Contractors who run power through buildings in sandwich busbar trunking sometimes find that a switchboard's terminals stand in the opposite order to the run. They need a short trunking length that reverses the conductors, N-1-2-3 to 3-2-1-N, and bolts in between ordinary lengths. One end enters the joint on the length before. The other brings the joint for the length after. Two fitters hang it overhead. They must get the joint right without a calibrated tool, and an inspector must be able to see that it is tight with the covers on.

We are a switchgear firm with cutting, folding, machining, welding and painting in house, and regular suppliers of castings, mouldings, extrusions, rubber, plating, heat treatment and catalogue hardware.

| Target | Value |
|---|---|
| Volume | 400 a year |
| Rating | 800 A, full neutral, 690 V, 50 Hz, 8 kV impulse, IEC 61439-6 |
| Fault | 35 kA for 1 s, 74 kA peak; to earth 21 kA for 1 s |
| Housing at full load | at most 40 K above room air |
| Protection once joined | IP55 |
| Extra load between hangers | 90 kg |
| Largest size | 1,200 long, 160 wide, 220 high (mm) |
| Mass | at most 32 kg |

| Fixed by the neighbouring lengths | mm |
|---|---|
| Housing | 130 wide, 140 high |
| Bars | four, 6 x 120, at 17 pitch, last 50 bare |
| Earth plates | 2 thick, 77 over their outsides |
| Bar and plate tips | 86 beyond the housing end |
| Gap between housings | 200, give or take 4 |
| Cover threads, top and bottom | M6, 25 and 42 from the end, 33.5 either side of centre |
| Cover threads, sides | M6, 14 from the end, 34 above and below centre |
| Hanger rods | M8, 113 apart across the run |

---

**What the run asks of a short length**

At 800 A a 6 x 120 bar carries 1.1 A/mm². A 35 kA fault for 1 s warms it by about 35 K (49 A/mm² squared, times resistivity, over heat capacity). Force is the harder case. Two wide bars with opposite currents push apart with μ0·i²/2h. At 74 kA and 120 mm that is about 29 kN per metre, so the stack needs firm sides for its whole length.

Mass settles the metal. Eight half bars in aluminium weigh about 7 kg. The same section in copper would add 16 kg and break the 32 kg limit. The bars are aluminium 1350.

**Reversing four bars inside their own width**

Position 1 must reach 4, and 2 must reach 3. Passing one full-height bar above another needs 240 mm, more than the 220 allowed. Bolted laps inside the stack fail too, because the bars lie at 7 mm pitch with 1 mm between them, which leaves no room for a bolt head.

So each bar ends in a 45 degree cut, and bars in line have complementary cuts that never touch. The inner tips overlap by 86 mm, one pair high and one low, and are welded across a 1 mm spacer. The outer tips are joined by bridges 104 long and 10 thick, one over the stack and one under it. The inner bars are cut back 5 mm to pass beneath them. A bridge is 27 wide and the stack 28, so the housing sides run straight past the crossover.

The narrowest cut through an inner bar, at the edge of its lap, is about 64 x 6 = 380 mm². That is 2.1 A/mm² over a short distance. In a full fault it would warm by about 120 K if no heat spread. This keeps the crossover short, but the question of heat stays open: the epoxy has to be proved at that heat before release, and if it fails, a flatter and longer cut must widen the section.

**Insulation that follows the shape**

Film can be wound on a straight leg but not round a mitred lap. Each conductor is therefore welded first, then epoxy coated 0.25 thick with its contacts masked. The legs get another 0.25 of polyester film. Along the legs 1 mm of solid insulation lies between phases. In the crossover there are only the two coats and 0.5 mm of play, so every conductor is tested for pinholes. Bar edges are rounded to 1.5 mm so that the coat does not thin there. A 0.5 mm polyester liner covers each housing side.

**A housing that clamps, cools and earths**

Two channels of 1.5 mm galvanised steel stand back to back against the stack, with their flanges outward. They conduct the heat away, carry the load and form the earth path, unbroken from end to end. Top and bottom plates are riveted across them. The plates' rivet holes are slots, so the channels can be pressed onto the stack before riveting.

Over the crossover the bridges stand higher than the flanges. Routed GPO-3 braces tie the channels there, with pockets 2 mm deep that hold the bridges lengthwise. Stops under the braces hold the inner bars. A 2 mm steel box, 197 high, covers this part only.

**A joint that tightens all poles at once**

At 17 mm pitch there are 11 mm between bars, too little for an M12 head and nut on each pole. One pack therefore clamps all four poles and the earth plates. Each bar enters between two tinned copper splice plates, 3 mm thick, separated by moulded BMC insulators. Two M12 bolts pass through the pack in insulating sleeves. A single bolt would let the plates turn about it.

Collars on the insulators hold an empty slot 5 wide. The bar's tip is tapered to 3 and the plates have matching leads. With a 6 mm bar in, the collars stand 1 mm apart, so all the force goes through the contacts.

Each bolt has two heads. The outer one twists off at a 7.5 mm notch: π·7.5³/12 x 660 MPa = 73 N m, or about 38 kN of clamp. The two bolts give each length 38 kN over 31 x 107 mm, about 11 MPa. A torque wrench would do the same job, but the brief rules it out. The inner head stays for service. Disc springs follow creep and heat.

The bolts sit between the two lengths' bar tips. A hardened spreader in front and a nut bar behind are each hollowed by 0.5 mm, so that they press on two lands 55 apart, over the contacts.

**Keeping water out of a joint that moves**

The gap may be 196 to 204. The covers have slotted screw holes, and EPDM sponge is squeezed from 4 to 2.5 mm, where the screws clamp on steel rings. The side covers' lips carry the top and bottom gaskets across the gap. Sponge profiles close the seams along the stack, and polyurethane sealant fills the laps and folded corners. All rivets have closed ends. Two clear plugs close the bolt ports.

**Making 400 a year**

- Sheet parts are laser cut and folded, which needs no tooling of their own. The embossed top and bottom covers go on the turret punch.
- Bars are cut from extruded flat, bent at 1.5 times their thickness, and milled.
- The insulators have tapers and collars, and five go into each unit, of two kinds, so two compression moulds are justified. They ask for draft.
- Sleeves, strips and seals are sawn from stock of one section. Gaskets are cut on a steel-rule die.
- Bolts are turned from hexagon bar and hardened.
- Screws, rivets, captive nuts, pins, disc springs and sealing washers are bought.

**Order of assembly**

1. Weld, plate, coat and wrap the conductors.
2. Nest the inner pair, then close the outer pair round it.
3. Weld the earth plates and brackets to the channels, paint, seal, and bond the liners.
4. Press the channels onto the stack. Add strips, seals and plates on wet sealant, and rivet.
5. Rivet on the braces, slide on the box from the front, rivet its lid and seal its ends.
6. Lower the hand-tight pack onto the bars, where two pins hang it in slots of the earth plates.
7. Fit the side covers, then the top and bottom covers, then the plugs.

**Check against the brief**

- **Conductor order:** met. Four separate paths join 1-4, 2-3, 3-2 and 4-1, and the neutral has the same bars and bridge as the outer phase, so it is full size.
- **Sizes fixed by the neighbours:** met. Housing, bars, earth plates, tips, cover threads and hanger holes are at the given sizes and places.
- **Volume:** met. 400 a year is about eight a week, small batches for every process chosen.
- **Heating:** to be tested. Three phases at about 50 µΩ lose 96 W. Over 0.6 m² at 8 W/m²K that is about 20 K.
- **Voltage and impulse:** to be tested. The crossover's coats are the weak place.
- **Fault, 35 kA and 74 kA peak:** to be tested. The channel web is only 1.5 mm sheet between its flanges, and the inner laps run hottest. Alone, the web would see 29 N/mm x 134 mm / 8 over 1.5²/6, about 1,300 MPa and far past yield, so it depends on the bars' own stiffness. Web, bars and slotted rivet joints have to be calculated together first, and the web thickened or ribbed if they fall short.
- **Earth fault:** to be tested. The weakest place is beside the pin slots at the pack's end, where each earth plate keeps 94 x 2 = 188 mm². That is 56 A/mm², or about 150 K if no current leaves the plate before the slots. The channels keep about 585 mm² at the hanger holes, for a rise of about 60 K.
- **IP55:** to be tested on a joined pair.
- **90 kg:** to be tested, for denting of the box top and of the plates at the hanger nuts. The channels as a beam are safe: 900 N midway between hangers 380 apart gives about 3 MPa, and the sheet yields at well over 100.
- **Size:** met, at 1,086 long, 144 wide over plugs and screws, and 197 high.
- **Mass:** met, at about 28 kg by adding up the parts (conductors 7, housing and box 11.5, pack 6.5, covers 2, the rest 1). That is 14 kg for each of the two fitters.
- **Joint gap:** to be tested at 196. There the cover lips, 195 long, have 0.5 mm at each end, but the pressure plates, 195.8 over their flared ends, have only 0.1 mm, so their length needs close control. At 204 the contacts still overlap by 29 mm with the pack centred, and by 25 mm on one side if it hangs at the end of its slots.
- **Tightening without a calibrated tool:** to be tested, as the notch has to be proved on samples.
- **Seeing that it is tight:** met. With the covers on, each bolt shows through its own clear plug, and an outer head still in place means that the bolt is not yet tight. With only one clear plug the inspector would have to pull the other, which opens the joint's enclosure. A bolt slackened for service has already lost its outer head, so a new bolt replaces it.

Two trade-offs remain. The box is sealed for good, so a faulty crossover means a new unit. Lifting out the pack means removing all four covers with the run dead.

design.py (build123d, millimetres) builds the pieces and their assembly, and ends with product, the parts list, where each made piece names the folder of its shop programs.

FILE: design.py
"""Phase transposition unit for 800 A sandwich busbar trunking, with its joint pack and covers."""
from build123d import *

# Housing: x runs along the bars and y across the stack, from the middle of the unit
SHEET, BEND_R = 1.5, 1.5
WIDTH, HEIGHT, END_X, LIP = 130, 140, 370, 8
BOX_L, BOX_H = 255, 197
BOX_T, BOX_LIP, LIP_END, BOX_PLAY, SLIT = 2, 21, 12, 0.8, 0.5
LID_RIVET_D, LID_RIVET_HOLE, LID_HOLE, LID_RIVET_Z, LID_RIVET_PITCH = 4.8, 4.9, 6, 87.5, 110
GASKET, SEATED, RING_WALL = 4, 2.5, 2.5  # closed-cell EPDM sponge, squeezed down to steel stop rings
PLAY = 0.2
BRACKET_LEG = 25
ROW_Y, END_RIVET_X, RIVET_D, RIVET_HOLE = 33.5, 361, 6, 6.1
BOX_RIVET_X, RIVET_SLOT = 105, 7.5
HANGER_X, HANGER_Y, HANGER_D = 190, 56.5, 9  # ISO 273 for M8 drop rods through both plates; nuts and washers bear on the outer faces
OUTER_NUT_X, INNER_NUT_X = 345, 328  # staggered, so that the covers fit no length that is upside down
END_SCREW_X, SCREW_Z, SCREW_HOLE, SCREW_SLOT, CLINCH_HOLE, NUT_HOLE, NUT_ROOM = 356, 34, 7, 10.5, 8.7, 9, 16
# Conductors
BAR_T, BAR_H, BAR_R, EDGE_R = 6, 120, 9, 1.5
EPOXY, FILM, WRAP_X = 0.25, 0.25, 76
LINER_T, LINER_X = 0.5, 374
POLE_PITCH, FAN_X, FAN_END_X, BARE_X, TIP_X = 17, 378, 401, 406, 456
EARTH_T, EARTH_H, EARTH_FAN_X = 2, 134, 372
OUTER_GAP, OUTER_LAP, BRIDGE_T, BEVEL_W, BEVEL_H = 8, 104, 10, 4, 6
INNER_GAP, INNER_LAP, RELIEF = 16, 86, 5  # the mitre gap leaves 3.7 between a 7 mm fillet and the other phase
CORNER_R, RELIEF_R = 2.5, 6
BRACE_L, BRACE_W, BRACE_T, BRACE_PITCH, BRACE_HOLE = 180, 96, 6, 140, 7
STOP_W, STOP_H, STOP_PLAY = 12, 12, 1
STRIP_X, STRIP_L, STRIP_T, SEAL_T, BEAD, FOOT_BEAD = 80, 32, 7.5, 12, 6, 3
# Joint: the trunking system's own face, IEC 61439-6
JOINT_GAP, BOLT_Z = 200, 34
FLOAT = 2  # of pack and covers on each length, so that the joint takes 196 to 204
SPLICE_L, SPLICE_H, SPLICE_T, SPLICE_HOLE, LEAD_L, LEAD_T = 106, 115, 3, 22, 4, 1.5
INSULATOR_L, INSULATOR_H = 126, 135
OUTER_INSULATOR_L = 142  # reaches over the wraps at any float, so that no bare bar faces an earth plate
COLLAR_D, COLLAR_H, EARTH_COLLAR_H, NOSE_L, EARTH_LEAD = 21.4, 5.5, 1.7, 8, 3.5
PIN_D, PIN_SEAT, PIN_L, PIN_X, PIN_Z, PIN_REACH = 6, 5.98, 8, 38, 50, 4
PRESSURE_L, PRESSURE_T, PRESSURE_LIP, FLARE_L, FLARE_H = 195, 3, 16, 15, 4
CLAMP_W, CLAMP_L, HOLLOW_W, HOLLOW_DEPTH = 65, 115, 55, 0.5
SPREADER_T, SPREADER_HOLE, NUT_BAR_T = 10, 17, 18
BOLT_D, BOLT_PITCH, BOLT_L, THREAD_L, BOLT_HOLE = 12, 1.75, 114, 25, 13
HEAD_AF, HEAD_H, HEAD_BEVEL, NECK_L, NECK_D = 16, 6.5, 1.5, 2, 10
NOTCH_W, NOTCH_D = 0.8, 7.5  # shears at about 73 N m, 38 kN in the bolt
TAG_D, TAG_T, TAG_HOLE, TAG_THROAT = 22, 1.5, 10, 8.8
SLEEVE_D, SLEEVE_BORE, SLEEVE_SEAT, SLEEVE_HOLE = 16, 12.5, 16.4, 16.6
SPRING_D, SPRING_T, SPRING_H = 29, 3, 3.9  # hand tight until the next length is in; 3.95 free, 3.1 at full torque
COVER_L, COVER_W, COVER_LIP = 320, 136, 14  # 1.5 of play over each side cover
SIDE_LIP = 10
EMBOSS_L, EMBOSS_W, EMBOSS_R, EMBOSS_H = 158, 94, 12, 3
PORT_D, PLUG_D, PLUG_HOLLOW, WASHER_D, WASHER_T = 32, 40, 6, 16, 1.5

WRAP = EPOXY + FILM
STACK_PITCH = BAR_T + 2 * WRAP
STACK_Y = 2 * STACK_PITCH
WEB_Y = STACK_Y + LINER_T  # inner face of a web
FLANGE_Z = HEIGHT / 2 - SHEET  # outer face of a channel's flange
SEAT_Y = WIDTH / 2 - SHEET - SEATED  # faces that carry the side gaskets
BOX_Y = WIDTH / 2 - BOX_T  # faces that carry the box's front and lid
SHELL_W, SHELL_Y, FLAP_H = WIDTH - BOX_T, -BOX_T / 2, (BOX_H - HEIGHT) / 2 - BOX_PLAY
PLATE_X = BRACE_L / 2 + 2
LID_RIVET_X = (BOX_L - BRACKET_LEG) / 2
SEAL_L = END_X - STRIP_X - STRIP_L
SEAL_SIDE = [(WEB_Y, -SEAL_T), (WEB_Y, -2 * BEND_R), (WEB_Y + SHEET + BEND_R, -1), (WEB_Y + SHEET + BEND_R, 0)]
SEAL_SECTION = SEAL_SIDE + [(-y, z) for y, z in reversed(SEAL_SIDE)]
STRIP_W, BRIDGE_W = 2 * (STACK_Y - PLAY), 3 * STACK_PITCH + BAR_T
POCKET_L, POCKET_W, POCKET_DEPTH = OUTER_LAP + 1.5, BRIDGE_W + 8, BAR_H / 2 + BRIDGE_T + 2 * EPOXY - FLANGE_Z
STOP_L = FLANGE_Z - STOP_H / 2 + INNER_GAP / 2 - STOP_PLAY - POCKET_L / 2  # at half height
JOINT_X = END_X + JOINT_GAP / 2
INSULATOR_T = POLE_PITCH - BAR_T - 2 * SPLICE_T
EARTH_Y = 2 * POLE_PITCH + INSULATOR_T / 2  # inner face of an earth plate's end
PRESSURE_Y = EARTH_Y + EARTH_T
CLAMP_Y = PRESSURE_Y + PRESSURE_T
SPRING_Y = CLAMP_Y + SPREADER_T
HEAD_Y = SPRING_Y + SPRING_H
SLEEVE_L = CLAMP_Y + SPRING_Y - 3  # ends inside the spreader: it takes no load, and still guides a slack pack
SIDE_L, SIDE_LIP_L = JOINT_GAP + 2 * BRACKET_LEG, JOINT_GAP - 2 * FLOAT - 1
SIDE_GASKET_W = (SIDE_L - SIDE_LIP_L + 1) / 2
SIDE_GASKET_X = (SIDE_L - SIDE_GASKET_W) / 2
BOTH = (1, -1)
RIVET_X = (BOX_RIVET_X, HANGER_X, END_RIVET_X)
RIVETS = [(x, s * ROW_Y) for x in RIVET_X for s in BOTH]
HANGERS = [(HANGER_X, s * HANGER_Y) for s in BOTH]
BRACE_RIVETS = [(e * BRACE_PITCH / 2, s * ROW_Y) for s in BOTH for e in BOTH]
FLANGE_RIVETS = [(e * x, -ROW_Y) for x in (*RIVET_X, BRACE_PITCH / 2) for e in BOTH]
BOLTS = [(0, s * BOLT_Z) for s in BOTH]
PINS = [(PIN_X, s * PIN_Z) for s in BOTH]  # the upper place is used, front and rear
LIP_RIVETS = [(i * LID_RIVET_PITCH, s * LID_RIVET_Z) for i in (-1, 0, 1) for s in BOTH]
LID_RIVETS = [(e * LID_RIVET_X, s * SCREW_Z) for e in BOTH for s in BOTH] + LIP_RIVETS
SIDE_SCREWS = [(e * (JOINT_X - END_SCREW_X), s * SCREW_Z) for e in BOTH for s in BOTH]


def cover_screws(up):
    """From the joint's middle; up is 1 for the top cover and -1 for the bottom one."""
    return [(JOINT_X - OUTER_NUT_X, up * ROW_Y), (JOINT_X - INNER_NUT_X, -up * ROW_Y)]


def cover_holes(up):
    """This length's screws, the next length's, and two spare holes that the gasket closes."""
    return cover_screws(up) + [(e * x, -y) for x, y in cover_screws(up) for e in BOTH]


def cover_rings(up):
    """The screws of both lengths."""
    return [(e * x, e * y) for x, y in cover_screws(up) for e in BOTH]


def folded(corners, t=SHEET, r=BEND_R):
    """Section of bent sheet, from the corners of its middle line."""
    with BuildSketch() as section:
        with BuildLine():
            FilletPolyline(*corners, radius=r + t / 2)
        trace(line_width=t)
    return section.sketch


def trough(width, depth, t=SHEET, r=BEND_R):
    """U section by its outside sizes: the back lies on y = 0 and the legs rise."""
    x = (width - t) / 2
    return folded([(-x, depth), (-x, t / 2), (x, t / 2), (x, depth)], t, r)


def screw_slot(grow=0):
    """Lets a cover float along the run."""
    with BuildSketch() as slot:
        SlotOverall(SCREW_SLOT + 2 * grow, SCREW_HOLE + 2 * grow)
    return slot.sketch


# Conductors: each is welded, then epoxy coated in a fluidised bed; the coated crossovers nest with 0.5 of play a side

def fan(inner):
    """Corners of a bar's middle line, from the crossover to its tip."""
    place, x = (-0.5, FAN_X + 1) if inner else (-1.5, FAN_X)
    return [(WRAP_X, place * STACK_PITCH), (x, place * STACK_PITCH), (FAN_END_X, place * POLE_PITCH), (TIP_X, place * POLE_PITCH)]


def leg(inner, grow=0):
    """Flat bar with rounded edges, fanned at the joint."""
    corners = fan(inner)
    with BuildPart() as bar:
        with BuildLine():
            FilletPolyline(*corners, radius=BAR_R + BAR_T / 2)
        with BuildSketch(Plane.YZ.offset(WRAP_X)), Locations((corners[0][1], 0)):
            RectangleRounded(BAR_T + 2 * grow, BAR_H + 2 * grow, EDGE_R + grow)
        sweep()
    return bar.part


def mitre(inner):
    """A bar's end in the crossover, cut at 45 degrees; the inner ones are relieved under the bridge"""
    h, tip, gap = BAR_H / 2, (INNER_LAP if inner else OUTER_LAP) / 2, (INNER_GAP if inner else OUTER_GAP) / 2
    root = (h + gap - RELIEF, h - RELIEF)
    top = [(h + gap, h), root, (-tip, h - RELIEF)] if inner else [(-tip, h)]
    with BuildSketch() as end:
        Polygon((-tip, tip + gap), (h + gap, -h), (WRAP_X, -h), (WRAP_X, h), *top, align=None)
        for corner in end.vertices().sort_by(Axis.X)[:-2]:
            fillet(end.vertices().sort_by_distance(corner)[0], RELIEF_R if corner.distance_to(root) < PLAY else CORNER_R)
    return end.sketch


def half_bar(inner):
    (_, stack_y), *_, (_, pole_y) = fan(inner)
    with BuildPart() as bar:
        with BuildSketch(Plane.XZ.offset(-stack_y)):
            add(mitre(inner))
        extrude(amount=BAR_T / 2, both=True)
        fillet(bar.faces().filter_by(Plane.XZ).edges().group_by(Axis.X)[:-1], EDGE_R)
        add(leg(inner))
        with BuildSketch(Plane(origin=(TIP_X, pole_y, 0))):  # the tapered tip finds its slot
            Polygon((0, BAR_T / 2), (-LEAD_L, BAR_T / 2), (0, BAR_T / 2 - LEAD_T), align=None)
            mirror(about=Plane.XZ)
        extrude(amount=BAR_H, both=True, mode=Mode.SUBTRACT)
    return bar.part


def make_inner_bar():
    return half_bar(True)


def make_outer_bar():
    return half_bar(False)


def make_spacer():
    """Packs the inner tips apart and backs the root of their weld, which runs from bar to bar:
    a 7 mm fillet along each mitre and a 2.5 mm flare weld along the relief, 780 mm2 in all"""
    tip, gap, top = INNER_LAP / 2, INNER_GAP / 2, BAR_H / 2 - RELIEF
    with BuildPart() as spacer:
        with BuildSketch(Plane.XZ):
            Polygon((0, gap), (tip, tip + gap), (tip, top), (-tip, top), (-tip, tip + gap), align=None)
            offset(amount=-EDGE_R, kind=Kind.INTERSECTION)
        extrude(amount=WRAP, both=True)
    return spacer.part


def make_bridge():  # welded right through, 600 mm2 a side, on a backing block that gauges the slot, and dressed flush
    with BuildPart() as bridge:
        with Locations((0, 0, (BAR_H + BRIDGE_T) / 2)):
            Box(OUTER_LAP, BRIDGE_W, BRIDGE_T)
        under = bridge.faces().sort_by(Axis.Z)[0]
        chamfer(under.edges().filter_by(Axis.X), BEVEL_W, BEVEL_H, reference=under)
    return bridge.part


def wrap(inner):
    """Half-lapped 125 um polyester film on a leg, clear of crossover and contact; it takes in the epoxy under it"""
    with BuildPart() as film:
        add(leg(inner, WRAP))
        add(leg(inner), mode=Mode.SUBTRACT)
        split(bisect_by=Plane.YZ.offset(BARE_X), keep=Keep.BOTTOM)
    return film.part


def make_inner_wrap():
    return wrap(True)


def make_outer_wrap():
    return wrap(False)


def make_web_liner():  # barrier between stack and web; it runs past the web's cut ends and rises beside the bridges
    with BuildPart() as liner:
        with BuildSketch():
            Rectangle(2 * LINER_X, 2 * (FLANGE_Z - SHEET - BEND_R))
            Rectangle(2 * WRAP_X, 2 * (FLANGE_Z - LINER_T))
        extrude(amount=LINER_T)
    return liner.part


def make_bar_stop():  # stands in the inner bars' reliefs, between a bridge and their shoulders, and holds them lengthwise
    h = STOP_H / 2
    with BuildPart() as stop:
        with BuildSketch(Plane.XZ):
            Polygon((0, -h), (STOP_L - h, -h), (STOP_L + h, h), (0, h), align=None)
        extrude(amount=STOP_W / 2, both=True)
    return stop.part


def make_edge_strip():  # stops the stack's edges beside the crossover
    with BuildPart() as strip:
        Box(STRIP_L, STRIP_W, STRIP_T)
    return strip.part


def make_edge_seal():  # EPDM sponge profile that closes a leg's seams from the box to the bars' way out
    with BuildPart() as seal:
        with BuildSketch(Plane.YZ):
            Polygon(*SEAL_SECTION, align=None)
        extrude(amount=-SEAL_L)
    return seal.part


# Housing

def make_side_channel():  # runs unbroken through the box as the earth conductor
    with BuildPart() as channel:
        with BuildSketch(Plane.YZ):
            with Locations((-WEB_Y, 0)):
                add(trough(2 * FLANGE_Z, SEAT_Y - WEB_Y), rotation=90)
        extrude(amount=END_X, both=True)
        with BuildSketch():
            with Locations(FLANGE_RIVETS):
                Circle(RIVET_HOLE / 2)
            with Locations((OUTER_NUT_X, -ROW_Y), (-INNER_NUT_X, -ROW_Y)):
                RegularPolygon(NUT_HOLE / 2, 6, major_radius=False)
            with Locations([(e * HANGER_X, -SEAT_Y) for e in BOTH]):
                SlotCenterToCenter(2 * (SEAT_Y - HANGER_Y), HANGER_D, rotation=90)
        extrude(amount=HEIGHT, both=True, mode=Mode.SUBTRACT)
    return channel.part


def plate(up, drilled):
    start, end = BOX_L / 2 + FOOT_BEAD, END_X - BRACKET_LEG - FLOAT - SLIT
    with BuildPart() as part:
        with BuildSketch(Plane.YZ.offset(start)):
            add(trough(WIDTH, LIP), rotation=180)
        extrude(amount=end - start)
        with Locations((PLATE_X, 0, 0)):
            Box(END_X - PLATE_X, 2 * SEAT_Y, SHEET, align=(Align.MIN, Align.CENTER, Align.MAX))
        with BuildSketch(), Locations(RIVETS):  # slots let the webs be pressed onto the stack as they are riveted
            SlotOverall(RIVET_SLOT, RIVET_HOLE, rotation=90)
        extrude(amount=-SHEET, mode=Mode.SUBTRACT)
        with Locations((OUTER_NUT_X, -up * ROW_Y), (INNER_NUT_X, up * ROW_Y)):
            Hole(NUT_ROOM / 2)
        if drilled:
            with Locations(HANGERS):
                Hole(HANGER_D / 2)
    return part.part


def make_top_plate(drilled=True):
    return plate(1, drilled)


def make_bottom_plate(drilled=True):
    return plate(-1, drilled)


def make_earth_plate():  # masked from paint: its zinc is the contact face
    root, end, tail = WEB_Y + SHEET + EARTH_T / 2, EARTH_Y + EARTH_T / 2, END_X - BRACKET_LEG
    with BuildPart() as earth:
        with BuildSketch():
            add(folded([(tail, -root), (EARTH_FAN_X, -root), (EARTH_FAN_X + end - root, -end), (TIP_X, -end)], EARTH_T, EARTH_T))
        extrude(amount=EARTH_H / 2, both=True)
        with Locations([(tail, 0, s * FLANGE_Z) for s in BOTH]):  # the tail clears the channel's bends
            Box(2 * BRACKET_LEG + PLAY, WIDTH, 2 * (SHEET + BEND_R), mode=Mode.SUBTRACT)
    return earth.part


def make_slotted_earth_plate():  # at the pack's end: a slack pack hangs by its pins in the upper slots, and lifts out of them
    with BuildPart() as earth:
        add(make_earth_plate())
        with BuildSketch(Plane.XZ), Locations([(JOINT_X - PIN_X, s * EARTH_H / 2) for s in BOTH]):
            RectangleRounded(PIN_D + 2 * FLOAT + PLAY, EARTH_H - 2 * PIN_Z + PIN_D, PIN_D / 2)
        extrude(amount=WIDTH, mode=Mode.SUBTRACT)
    return earth.part


def bracket(web, seat, t, hole_x, hole):
    """Closes a channel's recess: one leg lies at web, the other carries a cover at seat."""
    with BuildPart() as part:
        with BuildSketch():
            with Locations((0, -(seat + web) / 2)):
                add(trough(seat - web, BRACKET_LEG, t, t), rotation=90)
        extrude(amount=FLANGE_Z - SHEET - 2 * PLAY, both=True)
        with Locations([(0, -web, s * FLANGE_Z) for s in BOTH]):  # clears the channel's bends
            Box(2 * BRACKET_LEG, 5 * t, 2 * (SHEET + BEND_R), mode=Mode.SUBTRACT)
        with Locations(Plane.XZ.offset(seat)), Locations([(hole_x, s * SCREW_Z) for s in BOTH]):
            Hole(hole / 2, t)
    return part.part


def make_end_bracket():
    return bracket(WEB_Y + SHEET + EARTH_T, SEAT_Y, SHEET, END_SCREW_X - END_X, CLINCH_HOLE)


def make_box_bracket():
    return bracket(WEB_Y + SHEET, BOX_Y, BOX_T, LID_RIVET_X - BOX_L / 2, LID_RIVET_HOLE)


def make_brace():  # ties the channels over the crossover and holds a bridge in its pocket
    with BuildPart() as brace:
        with BuildSketch():
            RectangleRounded(BRACE_L, BRACE_W, 5)
            with Locations(BRACE_RIVETS):
                Circle(BRACE_HOLE / 2, mode=Mode.SUBTRACT)
        extrude(amount=BRACE_T)
        with BuildSketch():
            RectangleRounded(POCKET_L, POCKET_W, 4)
        extrude(amount=POCKET_DEPTH, mode=Mode.SUBTRACT)
    return brace.part


def make_box_shell():  # open at the back, it slides on clear of the plates
    corner = 2 * BOX_T + SLIT
    front, back, top, lip = (BOX_T - WIDTH) / 2, BOX_Y - BOX_T / 2, (BOX_H - BOX_T) / 2, BOX_H / 2 - BOX_LIP
    with BuildPart() as shell:
        with BuildSketch(Plane.YZ):
            add(folded([(front, 0), (front, top), (back, top), (back, lip)], BOX_T, BOX_T))
        extrude(amount=BOX_L / 2 - corner, both=True)
        with BuildSketch(Plane.XZ.offset(corner - BOX_Y)):
            with Locations((0, BOX_H / 2)):
                add(trough(BOX_L, FLAP_H, BOX_T, BOX_T), rotation=180)
        extrude(amount=SHELL_W - 2 * corner)
        # below the reliefs, the front, the lip and the end flaps run out to close the corners
        below = Plane.XY.offset(BOX_H / 2 - corner)
        for y, depth in ((front, BOX_H / 2), (back, FLAP_H)):
            with BuildSketch(below), Locations((0, y)):
                Rectangle(BOX_L, BOX_T)
            extrude(amount=corner - depth)
        with BuildSketch(below), Locations([(e * (BOX_L - BOX_T) / 2, SHELL_Y) for e in BOTH]):
            Rectangle(BOX_T, SHELL_W - 2 * (BOX_T + SLIT))
        extrude(amount=corner - FLAP_H)
        with Locations((0, back, 0)):  # the lip passes over the brace and the rivets
            Box(BOX_L - 2 * LIP_END, BOX_T, 2 * lip, mode=Mode.SUBTRACT)
        mirror(about=Plane.XY)
        with Locations(Plane.XZ.offset(-BOX_Y)), Locations(LIP_RIVETS):
            Hole(LID_RIVET_HOLE / 2, BOX_T)
    return shell.part


def make_box_lid():
    with BuildPart() as lid:
        with BuildSketch():
            RectangleRounded(BOX_L, BOX_H, 2 * BOX_T)
            with Locations(LID_RIVETS):
                Circle(LID_HOLE / 2, mode=Mode.SUBTRACT)
        extrude(amount=BOX_T)
    return lid.part


def make_box_seal():  # sealant gunned in once the box is shut: it beds an end flap on its plate and fills the gaps beside it
    with BuildPart() as seal:
        with BuildSketch(Plane.XZ):
            Polygon((0, -LIP), (FOOT_BEAD, -LIP), (FOOT_BEAD, 1), (1, FOOT_BEAD), (0, FOOT_BEAD), align=None)
        extrude(amount=WIDTH / 2, both=True)
        with Locations((0, 0, BOX_PLAY)):
            Box(BOX_T, 2 * BOX_Y, 2 * SHEET + BOX_PLAY, align=(Align.MAX, Align.CENTER, Align.MAX))
        Box(2 * FOOT_BEAD, 2 * SEAT_Y, LIP, align=(Align.CENTER, Align.CENTER, Align.MAX), mode=Mode.SUBTRACT)
    return seal.part


def bracket_bead(x, seat, t, *metal, gasketed=False):
    """Polyurethane seam sealant round a bracket's wall"""
    web = WEB_Y + SHEET
    with BuildPart() as bead:
        with BuildSketch(Plane.YZ.offset(x)):
            with Locations((-web, 0)):
                Rectangle(seat - web, 2 * (FLANGE_Z - SHEET), align=(Align.MAX, Align.CENTER))
            if gasketed:  # the side gasket closes the seam along the outer bend
                with Locations((-web - EARTH_T - BEAD, 0)):
                    Rectangle(WIDTH, HEIGHT - 2 * BEAD, align=(Align.MAX, Align.CENTER), mode=Mode.SUBTRACT)
        extrude(amount=-t)
        add([make_side_channel(), *metal], mode=Mode.SUBTRACT)
    return bead.part


def make_end_bead():
    return bracket_bead(END_X, SEAT_Y, SHEET, make_earth_plate(), Pos(END_X, 0, 0) * make_end_bracket(), gasketed=True)


def make_box_bead():
    return bracket_bead(BOX_L / 2, BOX_Y, BOX_T, Pos(BOX_L / 2, 0, 0) * make_box_bracket())


def make_flap_bead():  # seam sealant behind an end flap; it fills the slits and corner reliefs
    with BuildPart() as bead:
        with Locations((0, SHELL_Y, 0)):
            Box(BOX_L, SHELL_W, BOX_H)
        fillet(bead.edges().filter_by(Axis.Z, reverse=True), 2 * BOX_T)
        with BuildSketch(Plane.YZ.offset(BOX_L / 2)):
            with Locations((SHELL_Y, (BOX_H - FLAP_H) / 2)):
                Rectangle(SHELL_W, FLAP_H)
                with Locations((0, -BEAD)):
                    Rectangle(SHELL_W - 2 * BEAD, FLAP_H, mode=Mode.SUBTRACT)
        extrude(amount=-BEAD, mode=Mode.INTERSECT)
        add(make_box_shell(), mode=Mode.SUBTRACT)
    return bead.part.translate((0, -SHELL_Y, 0), transform=True)


# Joint pack: each piece lies flat, with the bolts along z

def make_splice_plate():
    with BuildPart() as splice:
        with BuildSketch():
            Rectangle(SPLICE_L, SPLICE_H)
            with Locations(BOLTS):
                Circle(SPLICE_HOLE / 2, mode=Mode.SUBTRACT)
        extrude(amount=SPLICE_T)
        contact = splice.faces().sort_by(Axis.Z)[-1]
        chamfer(contact.outer_wire().edges(), LEAD_L, LEAD_T, reference=contact)  # leads the bars in, endwise or edgewise
    return splice.part


def insulator(length, leads, collars, parting=0):
    """Upper and lower face: tapered all round to lead in, with collars that locate the splice plates and hold an empty slot open"""
    with BuildPart() as part:
        with BuildSketch():
            RectangleRounded(length, INSULATOR_H, NOSE_L + 1)
        extrude(amount=INSULATOR_T / 2, both=True)
        for side, lead, collar in zip(BOTH, leads, collars):
            face = part.faces().sort_by(Axis((0, 0, 0), (0, 0, side)))[-1]
            if lead:
                chamfer(face.edges(), NOSE_L, lead, reference=face)
            with BuildSketch(Plane(origin=(0, 0, side * INSULATOR_T / 2), x_dir=(1, 0, 0), z_dir=(0, 0, side))), Locations(BOLTS):
                Circle(COLLAR_D / 2)
            extrude(amount=collar, taper=1)
        with BuildSketch(Plane.XY.offset(parting)), Locations(BOLTS):
            Circle(SLEEVE_HOLE / 2)
        extrude(amount=POLE_PITCH, both=True, taper=-1, mode=Mode.SUBTRACT)
    return part.part


def make_inner_insulator():  # an empty slot stays 5 wide; on a bar the collars stand 1 apart, and clear on the thinnest stock
    return insulator(INSULATOR_L, (LEAD_T, LEAD_T), (COLLAR_H, COLLAR_H))


def make_outer_insulator():
    with BuildPart() as part:
        add(insulator(OUTER_INSULATOR_L, (0, EARTH_LEAD), (COLLAR_H, EARTH_COLLAR_H), INSULATOR_T / 2))
        with BuildSketch(Plane.XY.offset(-INSULATOR_T / 2)), Locations(PINS):  # blind rooms for the pins' tips
            Circle((PIN_D + 1) / 2)
        extrude(amount=PIN_REACH - EARTH_COLLAR_H + PLAY, taper=1, mode=Mode.SUBTRACT)
    return part.part


def make_pressure_plate(drilled=True):  # splices the earth plates; its ends stop a length before the bars' tips reach the collars
    with BuildPart() as part:
        with BuildSketch(Plane.YZ):
            add(trough(INSULATOR_H, PRESSURE_LIP, PRESSURE_T, PRESSURE_T))
        extrude(amount=PRESSURE_L / 2 - FLARE_L - PRESSURE_T, both=True)
        with BuildSketch(Plane.XZ):  # flared ends lead the earth plates in
            x, z = PRESSURE_L / 2, PRESSURE_T / 2
            add(folded([(-x, z + FLARE_H), (FLARE_L - x, z), (x - FLARE_L, z), (x, z + FLARE_H)], PRESSURE_T, PRESSURE_T))
        extrude(amount=INSULATOR_H / 2 - 2 * PRESSURE_T - 1, both=True)
        with Locations(BOLTS):
            Hole(SLEEVE_SEAT / 2)
        if drilled:
            with Locations(PINS):
                Hole(PIN_SEAT / 2)
    return part.part


def clamp_bar(thickness, hole):
    """Hollow underneath, so that it bears on two lands, one over the contacts of each length."""
    with BuildPart() as bar:
        with BuildSketch():
            Rectangle(CLAMP_W, CLAMP_L)
            with Locations(BOLTS):
                Circle(hole / 2, mode=Mode.SUBTRACT)
        extrude(amount=thickness)
        Box(HOLLOW_W, CLAMP_L, 2 * HOLLOW_DEPTH, mode=Mode.SUBTRACT)
    return bar.part


def make_spreader():  # hardened; carries the springs' force across the gap between the two lengths' bars
    return clamp_bar(SPREADER_T, SPREADER_HOLE)


def make_nut_bar():  # tapped for both bolts, so it cannot turn
    return clamp_bar(NUT_BAR_T, BOLT_D)


def make_bolt_sleeve():  # bonded into the rear pressure plate, so that it cannot work out of a slack pack
    with BuildPart() as sleeve:
        Cylinder(SLEEVE_D / 2, SLEEVE_L, align=(Align.CENTER, Align.CENTER, Align.MAX))
        Hole(SLEEVE_BORE / 2)
    return sleeve.part


def make_shear_bolt():  # the outer head twists off at the notch, with its neck; the inner one stays for service
    with BuildPart() as bolt:
        Cylinder(HEAD_AF / 2 + HEAD_BEVEL, 2 * HEAD_H + NECK_L, align=(Align.CENTER, Align.CENTER, Align.MIN))
        chamfer(bolt.edges().sort_by(Axis.Z)[-1], HEAD_BEVEL)
        with BuildSketch(Plane.XY, Plane.XY.offset(HEAD_H + NECK_L)):
            RegularPolygon(HEAD_AF / 2, 6, major_radius=False)
        extrude(amount=HEAD_H, mode=Mode.INTERSECT)
        with Locations((0, 0, HEAD_H + NECK_L)):
            Cylinder(NOTCH_D / 2, NECK_L, align=(Align.CENTER, Align.CENTER, Align.MAX))
            Cylinder(NECK_D / 2, NECK_L - NOTCH_W, align=(Align.CENTER, Align.CENTER, Align.MAX))
        with Locations((0, 0, -BOLT_L / 2)):
            Cylinder(BOLT_D / 2, BOLT_L)
        chamfer(bolt.edges().sort_by(Axis.Z)[0], 1)
    return bolt.part


def make_bolt_tag():  # clips on the neck, keeps the socket off the inner head and leaves with the outer one
    with BuildPart() as tag:
        with BuildSketch():
            Circle(TAG_D / 2)
            Circle(TAG_HOLE / 2, mode=Mode.SUBTRACT)
            Rectangle(TAG_D, TAG_THROAT, align=(Align.MIN, Align.CENTER), mode=Mode.SUBTRACT)
        extrude(amount=TAG_T)
    return tag.part


# Joint covers: opaque housing sheet, since they earth and stiffen the joint

def cover(up):
    with BuildPart() as part:
        with BuildSketch(Plane.YZ), Locations((0, SHEET)):
            add(trough(COVER_W, COVER_LIP), rotation=180)
        extrude(amount=COVER_L / 2, both=True)
        for z, mode in ((SHEET, Mode.ADD), (0, Mode.SUBTRACT)):  # raised panel over the live pack
            with BuildSketch(Plane.XY.offset(z)):
                RectangleRounded(EMBOSS_L + 2 * EMBOSS_H, EMBOSS_W + 2 * EMBOSS_H, EMBOSS_R + EMBOSS_H)
            extrude(amount=EMBOSS_H, taper=45, mode=mode)
        with BuildSketch(), Locations(cover_holes(up)):
            add(screw_slot())
        extrude(amount=SHEET, mode=Mode.SUBTRACT)
    return part.part


def make_top_cover():
    return cover(1)


def make_bottom_cover():
    return cover(-1)


def make_cover_gasket():  # serves both covers
    with BuildPart() as gasket:
        with BuildSketch():
            RectangleRounded(COVER_L, COVER_W - 2 * SHEET - 1, 1)
            RectangleRounded(EMBOSS_L + 2 * EMBOSS_H, EMBOSS_W + 2 * EMBOSS_H, EMBOSS_R + EMBOSS_H, mode=Mode.SUBTRACT)
            with Locations(cover_rings(1)):
                add(screw_slot(RING_WALL + PLAY), mode=Mode.SUBTRACT)
            with GridLocations(2 * (JOINT_X - END_RIVET_X), 2 * ROW_Y, 2, 2):
                Circle(RIVET_D, mode=Mode.SUBTRACT)  # room for the rivets' heads
        extrude(amount=-GASKET)
    return gasket.part


def make_stop_ring():  # welded inside a cover: its screw clamps on steel, and its bare face earths the cover
    with BuildPart() as ring:
        with BuildSketch():
            add(screw_slot(RING_WALL))
            add(screw_slot(), mode=Mode.SUBTRACT)
        extrude(amount=-SEATED)
    return ring.part


def side_cover(ports):
    """Its lips lie level with the plates, and carry the top and bottom gaskets from one length to the next."""
    with BuildPart() as part:
        with BuildSketch():
            RectangleRounded(SIDE_L, HEIGHT, 1)
            with Locations([(0, s * HEIGHT / 2) for s in BOTH]):  # bend reliefs
                Rectangle(SIDE_LIP_L + 2 * SHEET, 2 * (SHEET + BEND_R + 1), mode=Mode.SUBTRACT)
            with Locations(SIDE_SCREWS):
                add(screw_slot(), mode=Mode.SUBTRACT)
        extrude(amount=SHEET)
        with BuildSketch(Plane.YZ), Locations((0, SHEET)):
            add(trough(HEIGHT, SIDE_LIP), rotation=180)
        extrude(amount=SIDE_LIP_L / 2, both=True)
        if ports:
            with Locations(BOLTS):
                Hole(PORT_D / 2)
    return part.part


def make_front_cover():
    return side_cover(True)


def make_rear_cover():
    return side_cover(False)


def make_side_gasket():  # seats on an end bracket, covers the bend reliefs and butts on the top and bottom gaskets
    with BuildPart() as gasket:
        with BuildSketch():
            RectangleRounded(SIDE_GASKET_W, HEIGHT, 0.5)
            with Locations([(x - SIDE_GASKET_X, y) for x, y in SIDE_SCREWS if x > 0]):
                add(screw_slot(RING_WALL + PLAY), mode=Mode.SUBTRACT)
        extrude(amount=-GASKET)
    return gasket.part


def make_port_plug():  # hollow, to clear the bolt's outer head; the port squeezes its wall 0.4, and its barb snaps behind
    neck, rim, top = PORT_D / 2 + 0.4, PLUG_D / 2, PLUG_HOLLOW + 2.5
    with BuildPart() as plug:
        with BuildSketch(Plane.XZ):
            Polygon((0, PLUG_HOLLOW), (neck - 2.7, PLUG_HOLLOW), (neck - 2.4, -5), (neck - 1, -5), (neck + 0.8, -SHEET - 0.5),
                    (neck + 0.8, -SHEET), (neck, -SHEET), (neck, 0), (rim, 0), (rim - 0.2, 2.5), (neck + 0.5, 2.5), (neck - 0.5, top),
                    (5, top), (4.5, top - 1), (0, top - 1), align=None)
        revolve(axis=Axis.Z)
    return plug.part


# Bought parts

def make_disc_spring():  # DIN 6796 M12
    with BuildPart() as spring:
        with BuildSketch(Plane.XZ):
            Polygon((SPRING_D / 2, 0), (SPRING_D / 2, SPRING_T), (BOLT_HOLE / 2, SPRING_H), (BOLT_HOLE / 2, SPRING_H - SPRING_T), align=None)
        revolve(axis=Axis.Z)
    return spring.part


def make_rivet(grip=2 * SHEET, d=RIVET_D):  # closed end, as set
    r, crown = d / 2, (1.6, d / 3)
    with BuildPart() as rivet:
        with BuildSketch(Plane.XZ):
            with BuildLine():
                Polyline(crown, (1.6, 0), (0, 0), (0, -grip - 4), (r, -grip - 4), (r + 1, -grip - 1.5), (r + 1, -grip),
                         (r, -grip), (r, 0), (2 * r, 0), (2 * r, 0.5))
                RadiusArc(crown, (2 * r, 0.5), 12)
            make_face()
        revolve(axis=Axis.Z)
    return rivet.part


def make_brace_rivet():
    return make_rivet(BRACE_T + SHEET)


def make_lid_rivet():
    return make_rivet(2 * BOX_T, LID_RIVET_D)


def make_locating_pin():  # ISO 2338
    with BuildPart() as pin:
        Cylinder(PIN_D / 2, PIN_L, align=(Align.CENTER, Align.CENTER, Align.MIN))
        chamfer(pin.edges().filter_by(GeomType.CIRCLE), 0.6)
    return pin.part


def make_rivet_nut():  # M6, hexagon body, as set in a flange
    with BuildPart() as nut:
        with BuildSketch():
            RegularPolygon(NUT_HOLE / 2, 6, major_radius=False)
        extrude(amount=-11)
        with BuildSketch(Plane.XY, Plane.XY.offset(-2 * SHEET)):
            Circle(6.5)
        extrude(amount=SHEET)
        Hole(3)
        Hole(3.4, 4.5)
    return nut.part


def make_clinch_nut():  # M6
    with BuildPart() as nut:
        Cylinder(5.5, 4, align=(Align.CENTER, Align.CENTER, Align.MIN))
        Cylinder(CLINCH_HOLE / 2, 0.9, align=(Align.CENTER, Align.CENTER, Align.MAX))
        Hole(3)
    return nut.part


def make_sealing_washer():  # steel ring with a rubber lip, wide enough for the screw's float
    with BuildPart() as washer:
        Cylinder(WASHER_D / 2, WASHER_T, align=(Align.CENTER, Align.CENTER, Align.MIN))
        Hole(10.7 / 2)
    return washer.part


def make_cover_screw():  # ISO 10644 M6x20; its captive washer, 18 x 1.6, covers the slot
    with BuildPart() as screw:
        with BuildSketch(Plane.XZ):
            Polygon((0, -18.4), (2.4, -18.4), (3, -17.8), (3, 0), (9, 0), (9, 1.6), (0, 1.6), align=None)
        revolve(axis=Axis.Z)
        with BuildSketch():
            RegularPolygon(5, 6, major_radius=False)
        extrude(amount=5.6)
    return screw.part


def copies(piece, *numbers):
    return [f"{piece}-{n}" for n in numbers]


def put(names, way, travel=40):
    return {"put": names, "from": way, "travel": travel}


if __name__ == "__main__":
    unit = Pos(0, 0, BOX_H / 2)
    joint = unit * Pos(-JOINT_X, 0, 0)
    turned, over = Rot(0, 0, 180), Rot(180, 0, 0)
    level = {1: Rot(0, 0, 0), -1: over}  # above and below
    facing = {1: Rot(-90, 0, 0), -1: Rot(90, 0, 0)}  # a piece's z to the back or the front
    halves = [unit, unit * turned]
    quarters = [unit, unit * turned, unit * over, unit * over * turned]
    channel_ends = [half * end for half in halves for end in (Rot(0, 0, 0), Rot(0, 180, 0))]
    cover_z, side_y, strip_z = HEIGHT / 2 + SEATED, SEAT_Y + SEATED, FLANGE_Z - STRIP_T / 2

    def across(y, side, x=0, z=0, origin=joint):
        return origin * Pos(x, side * y, z) * facing[side]

    inner_bar, outer_bar, spacer, bridge = make_inner_bar(), make_outer_bar(), make_spacer(), make_bridge()
    inner_wrap, outer_wrap, strip, edge_seal = make_inner_wrap(), make_outer_wrap(), make_edge_strip(), make_edge_seal()
    channel, top_plate, bottom_plate, earth = make_side_channel(), make_top_plate(), make_bottom_plate(), make_earth_plate()
    end_bracket, box_bracket, brace = make_end_bracket(), make_box_bracket(), make_brace()
    slotted_earth, liner, bar_stop, pin = make_slotted_earth_plate(), make_web_liner(), make_bar_stop(), make_locating_pin()
    box_seal, side_gasket, gasket = make_box_seal(), make_side_gasket(), make_cover_gasket()
    splice, inner_insulator, outer_insulator = make_splice_plate(), make_inner_insulator(), make_outer_insulator()
    pressure, tag, sleeve, bolt = make_pressure_plate(), make_bolt_tag(), make_bolt_sleeve(), make_shear_bolt()
    spring, plug, washer, rivet, brace_rivet = make_disc_spring(), make_port_plug(), make_sealing_washer(), make_rivet(), make_brace_rivet()
    end_bead, box_bead, flap_bead, ring = make_end_bead(), make_box_bead(), make_flap_bead(), make_stop_ring()
    rivet_nut, clinch_nut, screw, lid_rivet = make_rivet_nut(), make_clinch_nut(), make_cover_screw(), make_lid_rivet()

    assembly = Compound(children=[
        *[p * channel for p in halves],  # Side channel
        *[p * Pos(0, 0, HEIGHT / 2) * top_plate for p in quarters[:2]],  # Top plate
        *[p * Pos(0, 0, HEIGHT / 2) * bottom_plate for p in quarters[2:]],  # Bottom plate
        *[p * earth for p in channel_ends[::3]],  # Earth plate
        *[p * slotted_earth for p in channel_ends[1:3]],  # Slotted earth plate
        *[p * Pos(END_X, 0, 0) * end_bracket for p in channel_ends],  # End bracket
        *[p * Pos(BOX_L / 2, 0, 0) * box_bracket for p in channel_ends],  # Box bracket
        *[p * end_bead for p in channel_ends],  # End bead
        *[p * box_bead for p in channel_ends],  # Box bead
        *[p * inner_bar for p in quarters],  # Inner bar
        *[p * outer_bar for p in quarters],  # Outer bar
        *[unit * level[up] * spacer for up in BOTH],  # Spacer
        *[unit * level[up] * bridge for up in BOTH],  # Bridge
        *[p * inner_wrap for p in quarters],  # Inner wrap
        *[p * outer_wrap for p in quarters],  # Outer wrap
        *[across(STACK_Y, -s, origin=unit) * liner for s in BOTH],  # Web liner
        *[p * Pos(POCKET_L / 2, 0, FLANGE_Z - STOP_H / 2) * bar_stop for p in quarters],  # Bar stop
        *[p * Pos(STRIP_X + STRIP_L / 2, 0, strip_z) * strip for p in quarters],  # Edge strip
        *[p * Pos(END_X, 0, FLANGE_Z) * edge_seal for p in quarters],  # Edge seal
        *[p * Pos(x, y, HEIGHT / 2) * rivet for p in quarters for x, y in RIVETS],  # Rivet
        *[p * Pos(x, -ROW_Y, up * FLANGE_Z) * level[up] * rivet_nut for p in halves for up in BOTH for x in (OUTER_NUT_X, -INNER_NUT_X)],  # Rivet nut
        *[across(SHEET - SEAT_Y, 1, END_SCREW_X, s * SCREW_Z, p) * clinch_nut for p in channel_ends for s in BOTH],  # Clinch nut
        *[unit * level[up] * Pos(0, 0, FLANGE_Z) * brace for up in BOTH],  # Brace
        *[unit * level[up] * Pos(x, y, FLANGE_Z + BRACE_T) * brace_rivet for up in BOTH for x, y in BRACE_RIVETS],  # Brace rivet
        unit * make_box_shell(),  # Box shell-1
        *[Pos(0, SHELL_Y, 0) * p * flap_bead for p in quarters],  # Flap bead
        across(BOX_Y, 1, origin=unit) * make_box_lid(),  # Box lid-1
        *[across(WIDTH / 2, 1, x, z, unit) * lid_rivet for x, z in LID_RIVETS],  # Lid rivet
        *[p * Pos(BOX_L / 2, 0, HEIGHT / 2) * box_seal for p in quarters],  # Box seal
        *[across(i * POLE_PITCH, -1) * inner_insulator for i in (-1, 0, 1)],  # Inner insulator
        *[across(-2 * POLE_PITCH, -s) * outer_insulator for s in BOTH],  # Outer insulator
        *[joint * Pos(0, (1.5 - i) * POLE_PITCH + s * (BAR_T / 2 + SPLICE_T), 0) * facing[-s] * splice for i in range(4) for s in BOTH],  # Splice plate
        *[across(PRESSURE_Y, s) * pressure for s in BOTH],  # Pressure plate
        *[across(PRESSURE_Y - PIN_REACH, s, PIN_X, PIN_Z) * pin for s in BOTH],  # Locating pin
        across(CLAMP_Y, -1) * make_spreader(),  # Spreader-1
        *[across(SPRING_Y, -1, x, z) * spring for x, z in BOLTS],  # Disc spring
        *[across(CLAMP_Y, 1, x, z) * sleeve for x, z in BOLTS],  # Bolt sleeve
        *[across(HEAD_Y, -1, x, z) * bolt for x, z in BOLTS],  # Shear bolt
        *[across(HEAD_Y + HEAD_H + NECK_L - TAG_T, -1, x, z) * tag for x, z in BOLTS],  # Bolt tag
        across(CLAMP_Y, 1) * make_nut_bar(),  # Nut bar-1
        across(side_y, 1) * make_rear_cover(),  # Rear cover-1
        across(side_y, -1) * make_front_cover(),  # Front cover-1
        *[across(side_y, s) * Rot(0, 0, a) * Pos(SIDE_GASKET_X, 0, 0) * side_gasket for s in BOTH for a in (0, 180)],  # Side gasket
        *[across(WIDTH / 2, -1, x, z) * plug for x, z in BOLTS],  # Port plug
        joint * Pos(0, 0, cover_z) * make_top_cover(),  # Top cover-1
        joint * over * Pos(0, 0, cover_z) * make_bottom_cover(),  # Bottom cover-1
        *[joint * Pos(0, 0, z) * gasket for z in (cover_z, GASKET - cover_z)],  # Cover gasket
        *[joint * level[up] * Pos(x, y, cover_z + SHEET) * washer for up in BOTH for x, y in cover_holes(up)],  # Sealing washer
        *[joint * level[up] * Pos(x, y, cover_z) * ring for up in BOTH for x, y in cover_rings(up)],  # Stop ring
        *[across(side_y, s, x, z) * ring for s in BOTH for x, z in SIDE_SCREWS],  # Stop ring
        *[joint * level[up] * Pos(x, y, cover_z + SHEET + WASHER_T) * screw for up in BOTH for x, y in cover_screws(up)],  # Cover screw
        *[across(y, s, x, up * SCREW_Z, unit) * screw for x, y in ((-END_SCREW_X, WIDTH / 2), (END_SCREW_X, SEAT_Y)) for s in BOTH for up in BOTH],  # Cover screw
    ])

    UP, DOWN, BACK, FRONT, LEFT = [0, 0, 1], [0, 0, -1], [0, 1, 0], [0, -1, 0], [-1, 0, 0]
    STEEL, PAINT, GREY = "galvanised steel DX51D", "#aba69f paint", "#b9b9bc rubber"
    made = [(STEEL, PAINT, ["Side channel", "Top plate", "Bottom plate", "End bracket", "Box bracket", "Box shell", "Box lid"]),
            (STEEL, "zinc steel", ["Earth plate", "Slotted earth plate", "Pressure plate", "Stop ring"]),
            (STEEL, "#c4c3cf paint", ["Top cover", "Bottom cover", "Front cover", "Rear cover"]),
            ("aluminium 1350", "copper", ["Inner bar", "Outer bar"]),  # only the contact ends are plated
            ("aluminium 1350", "aluminium", ["Spacer", "Bridge"]),
            ("insulation winding", "white plastic", ["Inner wrap", "Outer wrap"]),  # polyester film
            ("polyester film", "white plastic", ["Web liner"]),
            ("pultruded GRP", "light grey plastic", ["Edge strip", "Bar stop"]),
            ("filament-wound GRP", "light grey plastic", ["Bolt sleeve"]),
            ("GPO-3 laminate", "#a8362c plastic", ["Brace"]),
            ("BMC", "light grey plastic", ["Inner insulator", "Outer insulator"]),
            ("copper ETP", "tin", ["Splice plate"]),
            ("PC", "white plastic", ["Bolt tag"]),
            ("steel C45", "zinc steel", ["Nut bar"]),
            ("alloy steel 42CrMo4", "zinc steel", ["Shear bolt", "Spreader"]),
            ("foam", GREY, ["Edge seal", "Side gasket", "Cover gasket"]),  # closed-cell EPDM sponge
            ("cast polyurethane", "#aba69f plastic", ["End bead", "Box bead", "Flap bead", "Box seal"]),  # one-part gun sealant
            ("silicone", "clear", ["Port plug"])]  # both bolts' heads show through
    pieces = {name: {"folder": name.lower().replace(" ", "_"), "material": material, "finish": finish}
              for material, finish, names in made for name in names}
    pieces |= {
        "Disc spring": {"bought": "conical spring washer DIN 6796 M12, 13 x 29 x 3", "material": "spring steel", "finish": "blackened steel", "grams": 12},
        # blind rivets and rivet nuts are upset after they go in
        "Rivet": {"bought": "closed-end blind rivet 6 x 10", "material": "steel", "finish": "zinc steel", "grams": 3, "set": True},
        "Brace rivet": {"bought": "closed-end blind rivet 6 x 16", "material": "steel", "finish": "zinc steel", "grams": 4, "set": True},
        "Lid rivet": {"bought": "closed-end blind rivet 4.8 x 10", "material": "steel", "finish": "zinc steel", "grams": 2, "set": True},
        "Rivet nut": {"bought": "hexagon rivet nut M6", "material": "steel", "finish": "zinc steel", "grams": 5, "set": True,
                      "threads": [{"male": False, "d": 6, "pitch": 1, "from": [0, 0, -4.5], "to": [0, 0, -11]}]},
        "Cover screw": {"bought": "hexagon screw with large captive washer ISO 10644 M6x20", "material": "steel", "finish": "zinc steel", "grams": 9,
                        "threads": [{"male": True, "d": 6, "pitch": 1, "from": [0, 0, 0], "to": [0, 0, -18.4]}]},
        "Sealing washer": {"bought": "bonded sealing washer 10.7 x 16 x 1.5", "material": "steel", "finish": "black paint", "grams": 1},
        "Clinch nut": {"bought": "CLINCH M6"},
        "Locating pin": {"bought": f"ISO2338 {PIN_D}x{PIN_L}"}}
    pieces["Inner wrap"]["flexible"] = pieces["Outer wrap"]["flexible"] = True
    thread = {"d": BOLT_D, "pitch": BOLT_PITCH}
    pieces["Shear bolt"]["threads"] = [{**thread, "male": True, "from": [0, 0, -BOLT_L], "to": [0, 0, THREAD_L - BOLT_L]}]
    pieces["Nut bar"]["threads"] = [{**thread, "male": False, "from": [x, y, HOLLOW_DEPTH], "to": [x, y, NUT_BAR_T]} for x, y in BOLTS]

    joins, groups = [], []

    def group(name, first, *steps):
        groups.append({"group": name, "steps": [{"put": [first]}, *steps]})

    def joined(names, to, how, *way):
        joins.extend([name, to, how] for name in names)
        return put(names, *way)

    def sealed(names, to):  # gunned into the seam and smoothed
        joins.extend([name, to, "glue"] for name in names)
        return {"put": names, "in_place": "poured"}

    def lined(cover, gaskets, rings, inside, *more):  # the rings are projection welded before painting
        group(cover, f"{cover}-1", joined(copies("Stop ring", *rings), f"{cover}-1", "weld", inside),
              joined(gaskets, f"{cover}-1", "glue", inside), *more)

    # conductors: TIG welded in a jig, plated at the ends, epoxy coated, then wrapped along their legs
    for n, side, edge, under in ((1, BACK, UP, DOWN), (2, FRONT, DOWN, UP)):
        ends = (2 * n - 1, 2 * n)
        for kind, link, first, second in (("Inner", "Spacer", side, side), ("Outer", "Bridge", edge, under)):
            right, left = copies(f"{kind} bar", *ends)
            group(f"{kind} conductor {n}", right, joined([f"{link}-{n}"], right, "weld", first),
                  joined([left], f"{link}-{n}", "weld", second), {"put": copies(f"{kind} wrap", *ends), "in_place": "wound"})
        group(f"brace {n}", f"Brace-{n}", joined(copies("Bar stop", *ends), f"Brace-{n}", "glue", under))
    # the nuts are clinched into the loose, unpainted brackets, on an anvil bar that lies through the open U
    for n, inward in enumerate((1, 1, -1, -1), 1):
        nuts = copies("Clinch nut", 2 * n - 1, 2 * n)
        joins += [[nut, f"End bracket-{n}", "press"] for nut in nuts]
        group(f"bracket {n}", f"End bracket-{n}", {"put": nuts, "path": [[0, 5 * inward, 0], [0, 0, HEIGHT]]})
    # housing sides: an earth plate has seven spots and an unbroken 2 mm fillet round its tail, which closes the lap: 450 mm2 of weld;
    # the brackets are spot welded, and the rivet nuts are upset after painting
    for n, out, inward in ((1, FRONT, BACK), (2, BACK, FRONT)):
        web, ends, earths = f"Side channel-{n}", (2 * n - 1, 2 * n), [f"Earth plate-{n}", f"Slotted earth plate-{n}"]
        joins += [[f"End bracket-{e}", name, "weld"] for e, name in zip(ends, earths if n == 1 else earths[::-1])]
        group(f"side {n}", web, joined(earths + copies("Box bracket", *ends), web, "weld", out), *[put([f"@bracket {e}"], out) for e in ends],
              joined(copies("Rivet nut", 4 * n - 3, 4 * n - 2), web, "crimp", UP),
              joined(copies("Rivet nut", 4 * n - 1, 4 * n), web, "crimp", DOWN),
              sealed(copies("End bead", *ends) + copies("Box bead", *ends), web), joined([f"Web liner-{n}"], web, "glue", inward))
        group(f"jaw {n}", f"Pressure plate-{n}", joined([f"Locating pin-{n}"], f"Pressure plate-{n}", "press", out))
    group("shell", "Box shell-1", sealed(copies("Flap bead", 1, 2, 3, 4), "Box shell-1"))
    layers = [put(["@jaw 1"], FRONT), joined(copies("Bolt sleeve", 1, 2), "Pressure plate-1", "glue", FRONT),
              put(["Outer insulator-1"], FRONT, 110)]
    insulators = ["Outer insulator-1", *copies("Inner insulator", 1, 2, 3), "Outer insulator-2"]
    for n in range(4):  # splice plates are bonded to their insulators, so that they cannot fall into an empty slot
        layers += [joined([f"Splice plate-{2 * n + 1 + k}"], insulators[n + k], "glue", FRONT, 110) for k in (0, 1)] + [put([insulators[n + 1]], FRONT, 110)]
    group("pack", "Nut bar-1", *layers, put(["@jaw 2"], FRONT), put(["Spreader-1"], FRONT),
          put(copies("Disc spring", 1, 2), FRONT), put(copies("Shear bolt", 1, 2), FRONT, 130),
          *[joined([f"Bolt tag-{n}"], f"Shear bolt-{n}", "snap", LEFT) for n in (1, 2)])
    lined("Top cover", ["Cover gasket-1"], range(1, 5), DOWN, joined(copies("Sealing washer", *range(1, 7)), "Top cover-1", "glue", UP))
    lined("Bottom cover", ["Cover gasket-2"], range(5, 9), UP, joined(copies("Sealing washer", *range(7, 13)), "Bottom cover-1", "glue", DOWN))
    lined("Rear cover", copies("Side gasket", 1, 2), range(9, 13), FRONT)
    lined("Front cover", copies("Side gasket", 3, 4), range(13, 17), BACK)
    plates = copies("Top plate", 1, 2) + copies("Bottom plate", 1, 2)
    joins += [[f"{piece}-{n}", name, "glue"] for n, name in enumerate(plates, 1) for piece in ("Edge strip", "Edge seal")]
    # every lap of plates and box is bedded in polyurethane adhesive sealant over its whole face, and riveted up wet
    joins += [[name, web, "glue"] for name in plates for web in copies("Side channel", 1, 2)]
    joins += [["Box shell-1", name, "glue"] for name in copies("Box bracket", 1, 2)]
    joins += [["Box lid-1", name, "glue"] for name in ("Box shell-1", *copies("Box bracket", 3, 4))]

    def moving(name, kind, on, at, axis, travel, **more):
        return {"name": name, "type": kind, "on": on, "moves": name, "at": list((joint * Pos(*at)).position), "axis": axis, "range": travel, **more}

    slack = {"upper bolt": -720, "lower bolt": -720}  # two turns free the bars; eleven take a bolt off its thread
    opening = 2 * BOLT_PITCH  # all the slots share this
    unplugged = {"upper plug": 60, "lower plug": 60}
    opened = {"top cover": 130, **unplugged}
    unscrewed = dict.fromkeys(["rear screw", "front screw"], 360 * (opened["top cover"] + 5))
    product = {
        "name": "Sandwich busbar phase transposition unit, 800 A",
        "yearly": 400,
        "pieces": pieces,
        "bodies": {"unit": [], "nut bar": ["Nut bar-1"], "upper bolt": ["Shear bolt-1", "Bolt tag-1"], "lower bolt": ["Shear bolt-2", "Bolt tag-2"],
                   "jaw": ["Pressure plate-2", "Locating pin-2", "Spreader-1", *copies("Disc spring", 1, 2)],
                   "upper plug": ["Port plug-1"], "lower plug": ["Port plug-2"],
                   "top cover": ["Top cover-1", "Cover gasket-1", *copies("Sealing washer", *range(1, 7)), *copies("Stop ring", 1, 2, 3, 4)],
                   "rear screw": ["Cover screw-1"], "front screw": ["Cover screw-2"]},
        "joins": joins,
        "joints": [moving("nut bar", "slide", "unit", (0, HEAD_Y, 0), BACK, [0, opening], after=unplugged | slack),
                   *[moving(name, "screw", "nut bar", (x, HEAD_Y, z), BACK, [-11 * 360, 0], pitch=BOLT_PITCH, after=unplugged, comes_out=True)
                     for name, (x, z) in zip(slack, BOLTS)],
                   moving("jaw", "slide", "unit", (0, -PRESSURE_Y, 0), FRONT, [0, opening], after=unplugged | slack),
                   *[moving(name, "slide", "unit", (x, -side_y, z), FRONT, [0, opened[name]], comes_out=True)
                     for name, (x, z) in zip(unplugged, BOLTS)],
                   moving("top cover", "slide", "unit", (0, 0, cover_z), UP, [0, opened["top cover"]], comes_out=True, after=unscrewed, holds_by="hand"),
                   *[moving(name, "screw", "unit", (x, y, cover_z), UP, [0, unscrewed[name]], pitch=1, comes_out=True)
                     for name, (x, y) in zip(unscrewed, cover_screws(1))]],
        "stops": [*[{"joint": name, "at": 0, "between": [f"Shear bolt-{n}", f"Disc spring-{n}"]} for n, name in enumerate(slack, 1)],
                  *[{"joint": name, "at": opening, "between": ["Shear bolt-1", "Disc spring-1"]} for name in ("nut bar", "jaw")],
                  {"joint": "nut bar", "at": 0, "between": ["Nut bar-1", "Pressure plate-1"]},
                  {"joint": "jaw", "at": 0, "between": ["Pressure plate-2", "Slotted earth plate-1"]}],
        "order": [*groups,
                  {"put": ["@Inner conductor 1"]}, put(["@Inner conductor 2"], DOWN, 150),
                  put(["@Outer conductor 1"], UP, 150), put(["@Outer conductor 2"], DOWN, 150),
                  put(["@side 1"], FRONT), put(["@side 2"], BACK),
                  *[put(names, way) for n, way in ((0, UP), (2, DOWN)) for names in (
                      copies("Edge strip", n + 1, n + 2), copies("Edge seal", n + 1, n + 2), plates[n:n + 2],
                      copies("Rivet", *range(6 * n + 1, 6 * n + 13)), [f"@brace {n // 2 + 1}"],
                      copies("Brace rivet", *range(2 * n + 1, 2 * n + 5)))],
                  put(["@shell"], FRONT, 150), put(["Box lid-1"], BACK), put(copies("Lid rivet", *range(1, 11)), BACK),
                  sealed(copies("Box seal", 1, 2, 3, 4), "Box shell-1"),
                  put(["@pack"], UP, 150), put(["@Rear cover"], BACK), put(["@Front cover"], FRONT),
                  put(copies("Cover screw", 5, 6, 9, 10), BACK), put(copies("Cover screw", 7, 8, 11, 12), FRONT),
                  put(["@Top cover"], UP), put(copies("Cover screw", 1, 2), UP),
                  put(["@Bottom cover"], DOWN), put(copies("Cover screw", 3, 4), DOWN),
                  put(copies("Port plug", 1, 2), FRONT)],
        "show": [{"move": unscrewed, "seconds": 1}, {"move": opened, "seconds": 1},
                 {"move": {**slack, "jaw": opening}, "seconds": 1.5}, {"move": dict.fromkeys([*slack, "jaw"], 0), "seconds": 1.5},
                 {"move": dict.fromkeys(opened, 0), "seconds": 1}, {"move": dict.fromkeys(unscrewed, 0), "seconds": 1}],
        "stands": False, "mounted": copies("Bottom plate", 1, 2), "part_of": "busbar trunking run",
        "carries": [{"on": on, "newtons": 900} for on in (plates[:2], ["Box shell-1"])],  # the 90 kg heavy load of IEC 61439-6
        "spec": {"volts": 690, "amps": 800, "hz": 50, "ka": 35, "bil_kv": 8, "watts_lost": 100, "cooling": "AN", "ip": 55,  # IP55 once both ends are joined
                 "size": [TIP_X + JOINT_X + COVER_L / 2, None, BOX_H],
                 "mates": [["Outer bar-1", "trunking blades 6x120 at 17"], ["Splice plate-1", "trunking joint slots 6 at 17"],
                           ["Bottom plate-1", f"holes {2 * HANGER_Y}"], ["Rivet nut-1", "M6"], ["Clinch nut-1", "M6"]],
                 "swap": {"pull": UP, "grip": "Pressure plate-2", "release": "upper bolt", "live": False, "tools": True}},  # all four covers off, both bolts slack
    }
